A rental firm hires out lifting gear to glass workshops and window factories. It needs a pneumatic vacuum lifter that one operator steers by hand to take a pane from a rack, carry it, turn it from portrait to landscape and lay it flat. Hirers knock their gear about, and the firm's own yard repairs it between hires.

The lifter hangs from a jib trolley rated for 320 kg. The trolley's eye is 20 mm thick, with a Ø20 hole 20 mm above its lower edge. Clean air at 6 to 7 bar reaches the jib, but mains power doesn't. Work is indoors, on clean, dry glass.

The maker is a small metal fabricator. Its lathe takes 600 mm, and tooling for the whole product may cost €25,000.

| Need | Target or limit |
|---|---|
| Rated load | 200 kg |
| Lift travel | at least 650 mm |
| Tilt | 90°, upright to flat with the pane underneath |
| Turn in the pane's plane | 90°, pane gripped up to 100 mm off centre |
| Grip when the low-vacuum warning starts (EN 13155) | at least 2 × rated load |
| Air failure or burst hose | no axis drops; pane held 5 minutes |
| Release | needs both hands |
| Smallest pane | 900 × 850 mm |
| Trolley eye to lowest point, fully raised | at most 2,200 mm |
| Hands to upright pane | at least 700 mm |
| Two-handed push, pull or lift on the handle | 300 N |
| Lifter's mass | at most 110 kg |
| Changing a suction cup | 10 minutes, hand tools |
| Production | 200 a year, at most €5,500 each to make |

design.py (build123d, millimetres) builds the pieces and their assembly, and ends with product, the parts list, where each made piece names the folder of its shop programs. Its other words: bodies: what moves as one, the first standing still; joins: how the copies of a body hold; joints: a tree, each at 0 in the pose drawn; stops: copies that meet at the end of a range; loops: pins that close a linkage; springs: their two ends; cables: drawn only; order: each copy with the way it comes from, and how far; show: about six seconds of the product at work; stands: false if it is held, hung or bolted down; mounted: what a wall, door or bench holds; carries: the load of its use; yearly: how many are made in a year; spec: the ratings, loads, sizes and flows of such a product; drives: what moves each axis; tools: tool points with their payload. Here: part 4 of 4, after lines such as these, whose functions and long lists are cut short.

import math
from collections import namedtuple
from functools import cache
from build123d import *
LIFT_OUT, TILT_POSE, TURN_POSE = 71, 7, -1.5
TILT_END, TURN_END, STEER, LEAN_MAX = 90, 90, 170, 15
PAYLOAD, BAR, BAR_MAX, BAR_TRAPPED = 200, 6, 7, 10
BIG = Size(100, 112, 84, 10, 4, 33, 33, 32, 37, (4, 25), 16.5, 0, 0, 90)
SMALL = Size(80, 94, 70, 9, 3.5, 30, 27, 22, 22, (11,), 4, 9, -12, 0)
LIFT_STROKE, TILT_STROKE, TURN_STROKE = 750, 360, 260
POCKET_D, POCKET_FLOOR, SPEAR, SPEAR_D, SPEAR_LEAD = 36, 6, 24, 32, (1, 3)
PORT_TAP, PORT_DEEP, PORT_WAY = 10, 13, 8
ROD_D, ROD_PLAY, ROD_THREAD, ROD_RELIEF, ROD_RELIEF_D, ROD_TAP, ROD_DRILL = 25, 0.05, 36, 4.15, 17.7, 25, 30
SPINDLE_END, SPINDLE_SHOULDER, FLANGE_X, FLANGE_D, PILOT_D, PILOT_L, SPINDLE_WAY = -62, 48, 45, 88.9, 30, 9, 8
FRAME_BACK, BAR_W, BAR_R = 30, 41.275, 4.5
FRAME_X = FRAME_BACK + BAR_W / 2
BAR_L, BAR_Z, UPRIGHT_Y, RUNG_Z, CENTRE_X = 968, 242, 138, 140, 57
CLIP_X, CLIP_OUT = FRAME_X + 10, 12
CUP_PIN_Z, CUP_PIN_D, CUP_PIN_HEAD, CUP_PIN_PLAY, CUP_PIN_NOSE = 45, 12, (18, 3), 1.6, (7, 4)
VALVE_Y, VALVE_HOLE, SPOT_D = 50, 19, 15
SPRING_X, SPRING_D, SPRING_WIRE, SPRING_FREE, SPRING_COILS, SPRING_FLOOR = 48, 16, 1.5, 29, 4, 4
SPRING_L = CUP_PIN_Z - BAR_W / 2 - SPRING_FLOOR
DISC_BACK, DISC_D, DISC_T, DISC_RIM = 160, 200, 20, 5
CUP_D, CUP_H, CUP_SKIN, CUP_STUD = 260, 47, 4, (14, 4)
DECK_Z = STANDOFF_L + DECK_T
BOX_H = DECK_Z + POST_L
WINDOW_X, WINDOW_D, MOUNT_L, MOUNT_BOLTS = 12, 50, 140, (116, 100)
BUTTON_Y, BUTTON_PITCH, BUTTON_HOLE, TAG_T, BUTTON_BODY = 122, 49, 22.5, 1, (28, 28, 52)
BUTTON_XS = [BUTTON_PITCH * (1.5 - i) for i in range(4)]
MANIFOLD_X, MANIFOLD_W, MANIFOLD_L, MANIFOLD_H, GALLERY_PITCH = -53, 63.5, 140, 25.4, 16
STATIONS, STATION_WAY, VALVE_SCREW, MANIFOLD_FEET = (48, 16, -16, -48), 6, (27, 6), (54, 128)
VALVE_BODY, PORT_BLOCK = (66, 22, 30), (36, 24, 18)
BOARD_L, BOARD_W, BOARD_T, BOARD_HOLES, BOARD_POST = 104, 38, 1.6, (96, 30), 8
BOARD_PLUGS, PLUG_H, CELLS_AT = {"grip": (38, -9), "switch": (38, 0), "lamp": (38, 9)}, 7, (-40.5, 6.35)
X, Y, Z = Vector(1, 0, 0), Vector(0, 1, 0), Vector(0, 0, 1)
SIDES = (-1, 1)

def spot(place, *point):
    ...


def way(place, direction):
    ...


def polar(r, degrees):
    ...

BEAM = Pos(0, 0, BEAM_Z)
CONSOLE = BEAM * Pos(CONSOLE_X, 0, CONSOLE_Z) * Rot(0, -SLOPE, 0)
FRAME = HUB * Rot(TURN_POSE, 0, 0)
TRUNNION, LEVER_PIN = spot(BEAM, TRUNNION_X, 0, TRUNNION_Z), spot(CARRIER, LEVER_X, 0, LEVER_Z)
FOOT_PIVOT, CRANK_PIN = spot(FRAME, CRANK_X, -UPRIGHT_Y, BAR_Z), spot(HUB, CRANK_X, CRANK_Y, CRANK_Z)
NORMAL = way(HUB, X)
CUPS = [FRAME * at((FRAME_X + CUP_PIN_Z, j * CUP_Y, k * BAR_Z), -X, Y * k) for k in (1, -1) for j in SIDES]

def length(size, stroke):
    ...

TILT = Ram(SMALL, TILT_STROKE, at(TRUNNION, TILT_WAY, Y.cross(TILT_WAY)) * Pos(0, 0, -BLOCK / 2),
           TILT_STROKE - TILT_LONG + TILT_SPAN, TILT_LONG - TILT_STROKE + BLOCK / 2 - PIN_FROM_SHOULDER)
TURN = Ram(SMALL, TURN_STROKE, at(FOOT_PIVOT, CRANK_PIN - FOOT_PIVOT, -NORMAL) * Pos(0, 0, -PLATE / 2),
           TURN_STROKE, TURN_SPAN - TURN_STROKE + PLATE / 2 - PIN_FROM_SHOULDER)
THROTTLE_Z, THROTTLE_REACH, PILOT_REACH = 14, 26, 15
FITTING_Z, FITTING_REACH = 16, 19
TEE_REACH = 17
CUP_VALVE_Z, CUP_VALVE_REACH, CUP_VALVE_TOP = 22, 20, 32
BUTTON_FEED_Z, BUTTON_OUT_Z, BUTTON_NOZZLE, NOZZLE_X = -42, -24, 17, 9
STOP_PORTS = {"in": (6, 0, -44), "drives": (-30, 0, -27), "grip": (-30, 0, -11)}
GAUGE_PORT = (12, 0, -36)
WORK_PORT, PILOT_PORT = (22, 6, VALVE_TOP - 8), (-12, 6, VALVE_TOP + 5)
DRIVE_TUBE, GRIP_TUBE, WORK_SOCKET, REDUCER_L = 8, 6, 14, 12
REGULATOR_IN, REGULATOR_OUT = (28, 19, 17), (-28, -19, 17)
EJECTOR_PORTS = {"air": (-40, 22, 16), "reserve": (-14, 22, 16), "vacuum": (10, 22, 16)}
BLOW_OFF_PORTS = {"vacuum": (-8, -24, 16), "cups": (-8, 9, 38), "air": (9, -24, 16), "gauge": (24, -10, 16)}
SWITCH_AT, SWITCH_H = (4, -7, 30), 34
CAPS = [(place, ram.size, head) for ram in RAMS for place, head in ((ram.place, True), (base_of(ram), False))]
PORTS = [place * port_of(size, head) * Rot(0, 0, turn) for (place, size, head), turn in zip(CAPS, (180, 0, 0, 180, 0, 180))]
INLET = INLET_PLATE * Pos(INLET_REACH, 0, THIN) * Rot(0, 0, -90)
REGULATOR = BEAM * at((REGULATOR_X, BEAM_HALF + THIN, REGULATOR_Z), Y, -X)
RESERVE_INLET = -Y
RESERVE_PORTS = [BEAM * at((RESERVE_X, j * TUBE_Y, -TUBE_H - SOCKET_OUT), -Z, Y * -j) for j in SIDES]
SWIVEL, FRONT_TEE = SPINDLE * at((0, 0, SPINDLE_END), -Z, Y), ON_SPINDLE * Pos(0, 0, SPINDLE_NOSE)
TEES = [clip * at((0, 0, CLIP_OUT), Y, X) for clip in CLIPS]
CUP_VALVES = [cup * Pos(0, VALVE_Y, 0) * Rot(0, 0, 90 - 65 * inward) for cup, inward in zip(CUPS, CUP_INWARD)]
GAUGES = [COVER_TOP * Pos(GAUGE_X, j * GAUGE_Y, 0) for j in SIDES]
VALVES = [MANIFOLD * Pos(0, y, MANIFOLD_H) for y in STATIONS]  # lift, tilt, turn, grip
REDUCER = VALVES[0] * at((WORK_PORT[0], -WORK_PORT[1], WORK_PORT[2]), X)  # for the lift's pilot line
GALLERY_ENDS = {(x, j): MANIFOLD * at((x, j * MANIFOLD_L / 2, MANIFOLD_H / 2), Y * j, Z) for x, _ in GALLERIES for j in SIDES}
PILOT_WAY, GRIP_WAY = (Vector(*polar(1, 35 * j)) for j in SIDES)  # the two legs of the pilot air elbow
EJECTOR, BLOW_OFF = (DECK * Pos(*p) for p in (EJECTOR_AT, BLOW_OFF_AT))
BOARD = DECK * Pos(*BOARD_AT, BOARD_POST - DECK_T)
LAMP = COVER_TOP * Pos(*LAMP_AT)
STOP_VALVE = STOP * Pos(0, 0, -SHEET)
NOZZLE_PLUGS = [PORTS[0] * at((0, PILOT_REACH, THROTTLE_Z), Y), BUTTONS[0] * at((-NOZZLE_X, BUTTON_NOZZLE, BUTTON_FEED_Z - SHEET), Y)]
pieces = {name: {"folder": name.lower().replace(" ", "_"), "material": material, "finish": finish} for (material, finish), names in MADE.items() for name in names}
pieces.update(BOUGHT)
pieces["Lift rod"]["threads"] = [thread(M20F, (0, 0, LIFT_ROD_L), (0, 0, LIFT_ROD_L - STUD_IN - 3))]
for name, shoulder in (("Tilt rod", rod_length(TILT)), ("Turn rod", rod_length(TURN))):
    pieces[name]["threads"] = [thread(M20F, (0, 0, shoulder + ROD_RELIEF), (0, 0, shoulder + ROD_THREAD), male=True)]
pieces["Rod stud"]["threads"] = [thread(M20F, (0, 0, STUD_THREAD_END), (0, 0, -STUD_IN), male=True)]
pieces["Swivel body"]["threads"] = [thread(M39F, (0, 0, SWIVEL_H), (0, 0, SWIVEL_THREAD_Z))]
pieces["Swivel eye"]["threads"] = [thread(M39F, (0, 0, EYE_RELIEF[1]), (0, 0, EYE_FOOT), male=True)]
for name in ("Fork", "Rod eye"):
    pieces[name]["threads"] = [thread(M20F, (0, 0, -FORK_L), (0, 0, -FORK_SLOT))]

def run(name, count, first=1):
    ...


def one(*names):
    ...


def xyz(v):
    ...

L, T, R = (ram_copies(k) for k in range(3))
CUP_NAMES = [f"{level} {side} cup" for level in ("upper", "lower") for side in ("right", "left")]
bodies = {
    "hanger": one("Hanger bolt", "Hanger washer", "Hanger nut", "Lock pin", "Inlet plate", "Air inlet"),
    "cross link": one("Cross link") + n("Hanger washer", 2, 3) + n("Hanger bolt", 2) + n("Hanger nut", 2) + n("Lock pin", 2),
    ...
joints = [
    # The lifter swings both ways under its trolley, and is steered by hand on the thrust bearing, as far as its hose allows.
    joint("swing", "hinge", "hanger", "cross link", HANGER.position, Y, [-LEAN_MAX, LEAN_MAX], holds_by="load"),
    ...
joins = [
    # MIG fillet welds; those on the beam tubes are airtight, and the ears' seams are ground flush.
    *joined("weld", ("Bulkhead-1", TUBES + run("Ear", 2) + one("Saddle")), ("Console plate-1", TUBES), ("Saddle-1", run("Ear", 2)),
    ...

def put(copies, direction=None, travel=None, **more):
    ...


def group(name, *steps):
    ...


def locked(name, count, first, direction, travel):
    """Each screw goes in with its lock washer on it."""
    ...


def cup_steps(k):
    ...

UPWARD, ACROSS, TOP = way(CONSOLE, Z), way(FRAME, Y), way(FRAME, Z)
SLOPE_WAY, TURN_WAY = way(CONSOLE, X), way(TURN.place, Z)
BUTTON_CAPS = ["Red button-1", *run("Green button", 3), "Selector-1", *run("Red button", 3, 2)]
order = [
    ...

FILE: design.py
    put(L["head screws"], Z, 55), put("Nozzle plug-1", way(NOZZLE_PLUGS[0], Z), 10),
    group("swivel", put("Swivel body-1"), put("Swivel bush-1", -Z, 25), put(one("Thrust bearing lower", "Thrust bearing upper"), Z, 35), put("Rod stud-1", Z, 95), put(L["nut"], -Z, 40)),
    put("@swivel", Z, 30), put("Lock pin-4", Y, 30),
    group("eye", put("Swivel eye-1"), put("Swivel bush-2", X, 25)), put("@eye", Z, 20), put("Lock pin-3", Y, 30),
    put("Cross link-1", Z, 45), put("Hanger bolt-2", -X, 70), put("Hanger washer-2", X, 30), put("Hanger washer-3", X, 30), put("Hanger nut-2", X, 30), put("Lock pin-2", Y, 30),
    put("Hanger bolt-1", -Y, 70), put("Hanger washer-1", Y, 30), put("Inlet plate-1", Y, 30), put("Hanger nut-1", Y, 30), put("Lock pin-1", X, 30), put("Air inlet-1", Y, 30),
    group("box", put("Console box-1"), put(run("Deck standoff", 4), -UPWARD, 25),
          *(put(nuts, path=[xyz(Y * -10 * j), xyz(UPWARD * 120)]) for j, nuts in zip(SIDES, (run("Clinch nut", 3), run("Clinch nut", 5, 4)))),
          put(run("Console rib", 2), UPWARD, 130), put(run("Handle gusset", 2), -SLOPE_WAY, 20), put("Handle-1", UPWARD, 30), put(run("Handle plug", 2), SLOPE_WAY, 20)),
    put("@box", UPWARD, 30), *locked("Console", 4, 1, UPWARD, 25), put("Hose bushing-1", UPWARD, 20),
    group("deck", put("Valve deck-1"), put(run("Board post", 4), -UPWARD, 15),
          group("manifold", put("Manifold-1"), put(run("Direction valve", 3) + one("Grip valve"), UPWARD, 20), put(run("Valve screw", 8), UPWARD, 50), put("Tube reducer-1", SLOPE_WAY, 20),
                put(run("Blanking plug", 2), Y, 15), put("Manifold inlet-1", Y, 15), put("Pilot air elbow-1", -Y, 15), put(run("Silencer", 2), -Y, 25)),
          put("@manifold", UPWARD, 20), *locked("Deck", 4, 13, -UPWARD, 15),
          put(one("Ejector", "Blow-off valve"), UPWARD, 20), *locked("Deck", 4, 9, -UPWARD, 15), put("Vacuum switch-1", UPWARD, 15),
          put("Alarm board-1", UPWARD, 20), put(run("Board screw", 4), UPWARD, 15), put(run("Deck post", 8), UPWARD, 20), *locked("Deck", 8, 1, -UPWARD, 15)),
    put("@deck", UPWARD, 150), *locked("Deck", 4, 17, UPWARD, 15),
    put("Stop valve-1", path=[xyz(Y * -15), xyz(UPWARD * 120)]), put(["Bezel-9", "Stop button-1"], Y, 20),
    # The hoses from the machine are plugged in now, in the open box; those of the buttons later, through the panel's window.
    group("panel", put("Panel-1"), put(run("Legend plate", 8), UPWARD, 10), *(put([f"Bezel-{k}", cap], UPWARD, 20) for k, cap in enumerate(BUTTON_CAPS, 1)),
          put(run("Button valve", 7) + one("Selector valve"), -UPWARD, 20), put("Nozzle plug-2", Y, 10)),
    put("@panel", UPWARD, 70), *locked("Panel", 3, 1, -Y, 12), *locked("Panel", 3, 4, Y, 12),
    group("cover", put("Panel cover-1"), put("Alarm lamp-1", UPWARD, 20), put("Lamp nut-1", -UPWARD, 20),
          *(put([f"{name}-{k}" for name in ("Gauge", "Gauge dial", "Gauge glass")], UPWARD, 50) for k in (1, 2)), put(run("Gauge nut", 2), -UPWARD, 50)),
    put("@cover", UPWARD, 50), put(run("Cover screw", 8), UPWARD, 15), put("Hatch lid-1", Y, 12), *locked("Panel", 2, 7, Y, 12),
    *(step for k in range(4) for step in cup_steps(k)),
]

# ---------------------------------------------------------------- hoses and wires
# Air, 6 to 7 bar from the jib: inlet, filter-regulator, stop valve, manifold. Three 5/3 valves feed the cylinders through 8 mm tube.
#   Each port has its own check and throttle, opened by the other line; in the middle position both lines are vented and the checks shut.
#   The lift's base only breathes: its second line is a 4 mm pilot, and its one throttle meters the air in as well as out.
#   The stop button dumps the air of all three drives.
#   Grip and pilot air branch off before it; pilot air runs from button to button, and each has a 4 mm line to its valve.
# Vacuum, -60 to -85 kPa: the grip valve runs the ejector, which empties the beam tubes; the blow-off valve joins the cups to them.
#   The selector springs back to its middle. One way it grips; held the other way it gives air to the release button, so that release takes
#   both hands. That throws the grip valve over, and the blow-off valve shuts the reserve and blows the cups free.
# Electrics, 3 V 40 mA from two AAA cells through a 200 mA fuse on the alarm board: the grip valve's contact on J1, vacuum switch on J2,
#   lamp on J3, buzzer on the board. No two plugs are alike: J1 is a JST PH with two pins, J2 one with three, J3 a JST XH with two.
CLEAR_TUBE, BLUE_TUBE, WRAP, COIL = "#d9d6d0 plastic", "#2f6fd0 plastic", "#ffd400 plastic", "#b59c8c plastic"


def on(body, place, *points):
    """Stations of a hose: each a point, or a point and the way that the hose runs there."""
    pairs = [p if len(p) == 2 else (p, None) for p in points]
    return [(body, spot(place, *p), None if d is None else way(place, d)) for p, d in pairs]


def hose(d, finish, *parts):
    stations = [s for part in parts for s in part]
    through = []
    for k, (body, point, heading) in enumerate(stations):
        if heading is None:
            before, after = stations[max(k - 1, 0)][1], stations[min(k + 1, len(stations) - 1)][1]
            heading = sum((v.normalized() for v in (point - before, after - point) if v.length), Vector())
        through.append([body, xyz(point), xyz(heading.normalized())])
    return {"d": d, "finish": finish, "through": through}


def back(stations):
    return [(body, point, None if heading is None else -heading) for body, point, heading in reversed(stations)]


def beam(*points):
    return on("beam", BEAM, *points)


def desk(*points):
    return on("beam", CONSOLE, *points)


def helix(body, place, start, end, radius, turns):
    axis = Plane(origin=start, z_dir=Vector(end) - Vector(start))
    high, steps = (Vector(end) - Vector(start)).length, round(4 * turns)
    lead = high / turns / (2 * math.pi)
    ease = [(k == steps) - (k == 0) for k in range(steps + 1)]  # the end coils open out
    return on(body, place * axis.location, *(((*polar(radius, 90 * k), high * k / steps + e * radius / 2), (*polar(radius, 90 * k + 90), lead + abs(e) * radius))
                                             for k, e in enumerate(ease)))


def outlet(body, place, along=X):
    return on(body, place, (Vector(0, 0, FITTING_Z) + along * FITTING_REACH, along))


def throttle(k, body):
    return back(on(body, PORTS[k], ((THROTTLE_REACH, 0, THROTTLE_Z), X)))


def cross_pilot(ram, body, j):
    """From the branch at one end of a cylinder to the pilot at the other. Both valves lie the same way round, so the two tubes cross."""
    size, far = ram.size, ram.size.base / 2 - length(ram.size, ram.stroke)
    y, aside, near = size.port, j * PILOT_REACH, -size.head / 2
    return hose(4, CLEAR_TUBE, on(body, ram.place, ((PORT_X, y + aside, near), Y * j), ((PORT_X - 2, y + 2 * aside, near - 18), -Z), (PORT_X - 12 + j * 2.5, y, (near + far) / 2),
                                  ((PORT_X - 2, y - 2 * aside, far + 18), -Z), ((PORT_X, y - aside, far), Y * j)))


def work_port(station, j):
    return on("beam", VALVES[station], ((WORK_PORT[0], j * WORK_PORT[1], WORK_PORT[2]), X))


def window(row, lane):
    """Down through the console's floor in a bundle of three by three, and on between the beam tubes."""
    x, y = WINDOW_X + 11 * row, 11 * lane
    return desk(((x, y, DECK_Z + 4), -Z), ((x, y, 0), -Z)) + beam(((-455, y, 10 * row - 36), X))


def under_beam(row, lane, y, z):
    """Out of the slot before the tilt rod, and through the holders under the left tube into the nose."""
    return window(row, lane) + beam(((-365, 11 * lane, 10 * row - 36), X), (-310, 11 + 6 * lane, z - 1), ((-228, y, z), X), ((-66, y, z), X))


def shifted(points, y):
    return [(p[0], p[1] + y, p[2]) for p in points]


RISER = [(93, 16, 2), (89, -10, 62), (77, -14, 200), (69, 22, 320)]
# The loop is long enough for the turn cylinder to swing right down.
LOOP = [(104, 20, -22), (142, 26, 16), (162, -2, 58), (152, -42, 98), (118, -68, 122), (72, -86, 125), (34, -112, 109), (4, -122, 62), (15, -125, 21), (48, -125, 14)]
PORT_X = SMALL.side / 2 + THROTTLE_Z
cylinder_hoses = [
    hose(8, CLEAR_TUBE, work_port(0, 1), under_beam(0, 1, 47, -61), beam((10, 44, -44), ((60, 35, -30), X), *shifted(RISER, -2), (56, 62, 420), ((0, 70, 600), Z)), throttle(0, "beam")),
    hose(4, CLEAR_TUBE, on("beam", REDUCER, ((0, 0, REDUCER_L), Z)), under_beam(-1, 1, 56, -60), beam((10, 52, -43), ((60, 43, -29), X), *shifted(RISER, 4), (58, 68, 420), ((8, 72, 600), Z), ((29, 70, 922), Z)),
         on("beam", PORTS[0], ((0, -PILOT_REACH, THROTTLE_Z), Y))),
    hose(8, CLEAR_TUBE, work_port(1, 1), window(1, 1), beam(((-215, 9, -32), X)), throttle(2, "tilt cylinder")),
    hose(8, CLEAR_TUBE, work_port(1, -1), window(1, 0), beam(((-232, -9, -26), X)),
         on("tilt cylinder", TILT.place, ((PORT_X + 8, -8, -12), -Z), ((PORT_X - 2, 2, -120), -Z)), throttle(3, "tilt cylinder")),
    hose(8, CLEAR_TUBE, work_port(2, 1), under_beam(0, 0, 66, -72), beam((10, 50, -56), ((64, 24, -34), X), *shifted(LOOP, 3.5)), throttle(4, "turn cylinder")),
    hose(8, CLEAR_TUBE, work_port(2, -1), under_beam(0, -1, 56, -71), beam((10, 41, -57), ((62, 16, -33), X), *shifted(LOOP, -3.5)),
         on("turn cylinder", TURN.place, ((PORT_X + 11, -8, -8), -Z), ((PORT_X - 2, 2, -90), -Z)), throttle(5, "turn cylinder")),
    *[cross_pilot(ram, body, j) for ram, body in ((TILT, "tilt cylinder"), (TURN, "turn cylinder")) for j in SIDES],
    hose(13, WRAP, beam(*RISER)),
    hose(16, WRAP, beam(*LOOP)),
]
supply_hoses = [
    hose(10, CLEAR_TUBE, outlet("hanger", INLET), on("lift rod", BEAM, ((26, 74, 1030), -Z)),
         helix("beam", BEAM, (62, 98, 900), (62, 98, 600), 32, 8.5), beam(((40, 100, 400), -Z)), on("beam", REGULATOR, (REGULATOR_IN, -Y))),
    hose(10, CLEAR_TUBE, on("beam", REGULATOR, (REGULATOR_OUT, -Y)), beam((90, 98, 42), (110, 66, 2), ((76, 58, -33), -X), (10, 64, -47)),
         back(under_beam(1, -1, 67, -62)), desk((42, 2, 62), (68, 50, 50)), on("beam", STOP_VALVE, (STOP_PORTS["in"], Z))),
    hose(10, BLUE_TUBE, on("beam", STOP_VALVE, (STOP_PORTS["drives"], -X)), back(outlet("beam", GALLERY_ENDS[0, 1], Y))),
    hose(6, BLUE_TUBE, on("beam", STOP_VALVE, (STOP_PORTS["grip"], -X)), desk((4, 124, 52), (-22, 100, 56), ((-84, 96, 56), -X), ((-108, 70, 58), -Y), ((-109, -76, 62), -Y), ((-90, -95, 64), X)),
         back(outlet("beam", GALLERY_ENDS[0, -1], GRIP_WAY))),
    hose(6, BLUE_TUBE, work_port(3, -1), desk((-1, -59, 70), (-8, -76, 44)), on("beam", EJECTOR, (EJECTOR_PORTS["air"], -Y))),
    hose(6, BLUE_TUBE, work_port(3, 1), desk((14, -52, 80), (54, -76, 62), (75, -58, 41)), on("beam", BLOW_OFF, (BLOW_OFF_PORTS["air"], Y))),
]
vacuum_hoses = [
    hose(8, BLUE_TUBE, on("beam", EJECTOR, (EJECTOR_PORTS["reserve"], Y)), desk((14, -72, 46), ((8, -38, 60), Y)), window(-1, -1)[:2],
         beam(((-485, -15, -64), X)), back(outlet("beam", RESERVE_PORTS[0], RESERVE_INLET))),
    hose(8, BLUE_TUBE, outlet("beam", RESERVE_PORTS[0]), back(outlet("beam", RESERVE_PORTS[1]))),
    hose(8, BLUE_TUBE, on("beam", EJECTOR, (EJECTOR_PORTS["vacuum"], Y)), on("beam", BLOW_OFF, (BLOW_OFF_PORTS["vacuum"], Y))),
    # Its loop under the saddle is long enough for the whole tilt.
    hose(8, CLEAR_TUBE, on("beam", BLOW_OFF, (BLOW_OFF_PORTS["cups"], Z)), desk(((30, -1, 88), -X)), under_beam(-1, 0, 47, -70),
         beam((0, 34, -58), ((52, 4, -27), X)), back(outlet("carrier", SWIVEL))),
    *[hose(6, CLEAR_TUBE, outlet("frame", FRONT_TEE, X * j), on("frame", FRAME, (92, j * 100, 0), ((104, j * 148, 0), Y * j)), on("frame", place, ((TEE_REACH, 0, 0), -X)))
      for j, place in zip(SIDES, TEES)],
    *[hose(6, COIL, on("frame", FRAME, ((CLIP_X, j * (UPRIGHT_Y + BAR_W / 2 + CLIP_OUT), k * TEE_REACH), Z * k)),
           helix("frame", FRAME, (62, j * 208, k * 74), (62, j * 327, k * 152), 20, 2.5), on(name, valve, ((CUP_VALVE_REACH, 0, CUP_VALVE_Z), -X)))
      for (k, j), name, valve in zip([(k, j) for k in (1, -1) for j in SIDES], CUP_NAMES, CUP_VALVES)],
]


def nozzle(j, i, side, z=BUTTON_FEED_Z):
    """Leaving button i of column j toward the console's middle: side 1 is its socket up the slope, -1 that down it."""
    return desk(((BUTTON_XS[i] + side * NOZZLE_X, j * (BUTTON_Y - BUTTON_NOZZLE), BOX_H + z), Y * -j))


def link(j, i):
    """A half round from button i to the next."""
    r = BUTTON_PITCH / 2 - NOZZLE_X
    return hose(4, BLUE_TUBE, nozzle(j, i, -1), desk(((BUTTON_XS[i] - BUTTON_PITCH / 2, j * (BUTTON_Y - BUTTON_NOZZLE - r), BOX_H + BUTTON_FEED_Z), -X)), back(nozzle(j, i + 1, 1)))


def pilot(j, i, *between):
    station = (i + 3) % 4
    y = STATIONS[station] + j * PILOT_PORT[1]
    over = ((MANIFOLD_X + PILOT_PORT[0] + 14, y, 115), -X) if i < 3 else ((MANIFOLD_X + PILOT_PORT[0], y + j * 14, 115), Y * -j)
    return hose(4, BLUE_TUBE, nozzle(j, i, -1 if (j, i) == (1, 0) else 0, BUTTON_OUT_Z), desk(*((x, j * v, z) for x, v, z in between), over),
                on("beam", VALVES[station], ((PILOT_PORT[0], j * PILOT_PORT[1], PILOT_PORT[2]), -Z)))


def gauge(k):
    return on("beam", GAUGES[k], (GAUGE_PORT, -X))


PILOT_WAYS = (((54, 82, 102), (16, 70, 109)), ((20, 80, 106),), ((-24, 82, 107),), ((-71, 78, 108),))
pilot_hoses = [
    hose(4, BLUE_TUBE, outlet("beam", GALLERY_ENDS[0, -1], PILOT_WAY), desk((-24, -80, 66), (12, -68, 70), (33, -84, 79)), back(nozzle(-1, 1, 1))),
    *[link(j, i) for j, first in ((-1, 1), (1, 0)) for i in range(first, 3)],
    hose(4, BLUE_TUBE, nozzle(-1, 3, -1), desk(((-82, -64, 90), Y), ((-82, 64, 90), Y)), back(nozzle(1, 3, -1))),
    hose(4, BLUE_TUBE, nozzle(1, 0, 1, BUTTON_OUT_Z), desk(((82, -30, 98), -Y)), back(nozzle(-1, 0, 1))),
    *[pilot(j, i, *PILOT_WAYS[i]) for j in SIDES for i in range(4)],
    # The gauges' tubes and the lamp's wire hang in loops, so that the cover can be lifted.
    hose(4, BLUE_TUBE, nozzle(1, 0, 1), desk((82, 76, 72), (86, 50, 44), (106, 36, 50), (104, 42, 84)), gauge(1)),
    hose(4, BLUE_TUBE, on("beam", BLOW_OFF, (BLOW_OFF_PORTS["gauge"], X)), desk((108, -36, 38), (106, -64, 54), (102, -48, 86)), gauge(0)),
]


def plug(name):
    return on("beam", BOARD, ((*BOARD_PLUGS[name], BOARD_T + PLUG_H), -Z))


wires = [
    hose(3, "black rubber", on("beam", VALVES[3], ((-VALVE_BODY[0] / 2 - 11, 0, 20), -X)), desk(((-114, -30, 70), Y), ((-114, 76, 68), Y), ((-88, 108, 64), X), ((-42, 113, 60), X)), plug("grip")),
    hose(3, "black rubber", on("beam", BLOW_OFF, ((SWITCH_AT[0] + 9, SWITCH_AT[1], SWITCH_AT[2] + SWITCH_H - 8), X)),
         desk(((112, 10, 66), Y), ((110, 100, 64), Y), ((84, 122, 65), -X), ((-2, 122, 65), -X)), plug("switch")),
    hose(3, "black rubber", on("beam", LAMP, ((0, 0, -14), -Z)), desk((76, -72, 80), (92, -66, 36), ((115, -40, 29), Y), ((115, 100, 58), Y), ((86, 131, 65), -X), ((-2, 131, 65), -X)), plug("lamp")),
]
cables = supply_hoses + cylinder_hoses + vacuum_hoses + pilot_hoses + wires


def newtons(size, bar, rod_side):
    return round(bar / 10 * math.pi / 4 * (size.bore ** 2 - rod_side * ROD_D ** 2))


def flow(medium, bar, bore, start, end):
    return {"of": medium, "bar": bar, "bore": bore, "in": xyz(start), "out": xyz(end)}


def pose(seconds, lift=0, tilt=0, turn=0, steer=0):
    return {"move": {"lift.slide": lift, "tilt": tilt, "turn": turn, "steer": steer, "lift.turn": 0, "swing": 0, "sway": 0}, "seconds": seconds}


CUP_PLANE = spot(FRAME, FRAME_X + CUP_PIN_Z + CUP_H, 0, 0)
WEIGHT = round(9.81 * PAYLOAD)
flows = [
    *[flow("air", BAR_MAX, 5, spot(port, 0, 0, -PORT_TAP - 1), spot(port, 0, 0, (POCKET_D - size.side) / 2)) for port, (_, size, _) in zip(PORTS, CAPS)],
    flow("vacuum", 0.85, 3, spot(SWIVEL, 0, 0, -12), spot(FRONT_TEE, 0, 0, -12)),
    *[flow("vacuum", 0.85, 3, spot(valve, 0, 0, CUP_VALVE_Z - SPINDLE_WAY), spot(place, 0, VALVE_Y, 6 - DISC_T)) for valve, place in zip(CUP_VALVES, CUPS)],
]

product = {
    "name": "Pneumatic vacuum glass lifter, 200 kg",
    "yearly": 200,
    "pieces": pieces,
    "bodies": bodies,
    "joins": joins,
    "joints": joints,
    "loops": [{"between": ["tilt rod", "carrier"], "at": list(LEVER_PIN), "axis": list(Y)},
              {"between": ["turn rod", "carrier"], "at": list(CRANK_PIN), "axis": list(NORMAL)}],
    "stops": [{"joint": "lift.slide", "at": LIFT_OUT, "between": [L["piston"], L["cushions"][1]]},
              {"joint": "lift.slide", "at": LIFT_OUT - LIFT_STROKE, "between": ["Stop tube-1", L["cushions"][0]]}],
    "springs": [{"copy": f"Cup spring-{2 * k + c}", "from": [name, xyz(spot(CUPS[k], i * SPRING_X, 0, SPRING_FLOOR))],
                 "to": ["frame", xyz(spot(CUPS[k], i * SPRING_X, 0, SPRING_FLOOR + SPRING_L))]} for k, name in enumerate(CUP_NAMES) for c, i in enumerate(SIDES, 1)],
    # The pilot-operated checks in the ports trap the air: that is the brake of each axis.
    # Lift and turn are rated on the rod's side of the piston, tilt on the full side; the cylinders' ends are the stops.
    "drives": [{"joint": "lift.slide", "by": [L["barrel"], L["piston"]], "rated": newtons(BIG, BAR, 1), "peak": newtons(BIG, BAR_MAX, 1), "speed": 100, "brake": True},
               {"joint": "tilt stroke", "by": [T["barrel"], T["piston"]], "rated": newtons(SMALL, BAR, 0), "peak": newtons(SMALL, BAR_MAX, 0), "speed": 50, "brake": True},
               {"joint": "turn stroke", "by": [R["barrel"], R["piston"]], "rated": newtons(SMALL, BAR, 1), "peak": newtons(SMALL, BAR_MAX, 1), "speed": 45, "brake": True}],
    "tools": [{"on": "Centre plate-1", "at": xyz(CUP_PLANE), "payload_kg": PAYLOAD}],
    "carries": [{"on": run("Backing disc", 4), "newtons": WEIGHT}],
    "cables": cables,
    "order": order,
    "show": [pose(1.2, lift=-450), pose(1.3, lift=-450, tilt=TILT_END - TILT_POSE), pose(1.5, lift=60), pose(1.3, lift=60, turn=TURN_END - TURN_POSE, steer=40), pose(1.2)],
    "stands": False,
    # The bolt lies in the eye of a jib's trolley, and the lifter hangs plumb under it: a full load leans it 6 to 9 degrees.
    "mounted": ["Hanger bolt-1"],
    "spec": {"grams": 90000, "size": [1100, 1120, 1890], "volts": 3, "flows": flows,
             "loads": [{"in": c["barrel"], "bar": bar} for c, bar in ((L, BAR_MAX), (T, BAR_TRAPPED), (R, BAR_TRAPPED))],
             "mates": [["Lift head-1", "G3/8"], ["Spindle-1", "G1/4"], ["Backing disc-1", "G1/4"]]},
}
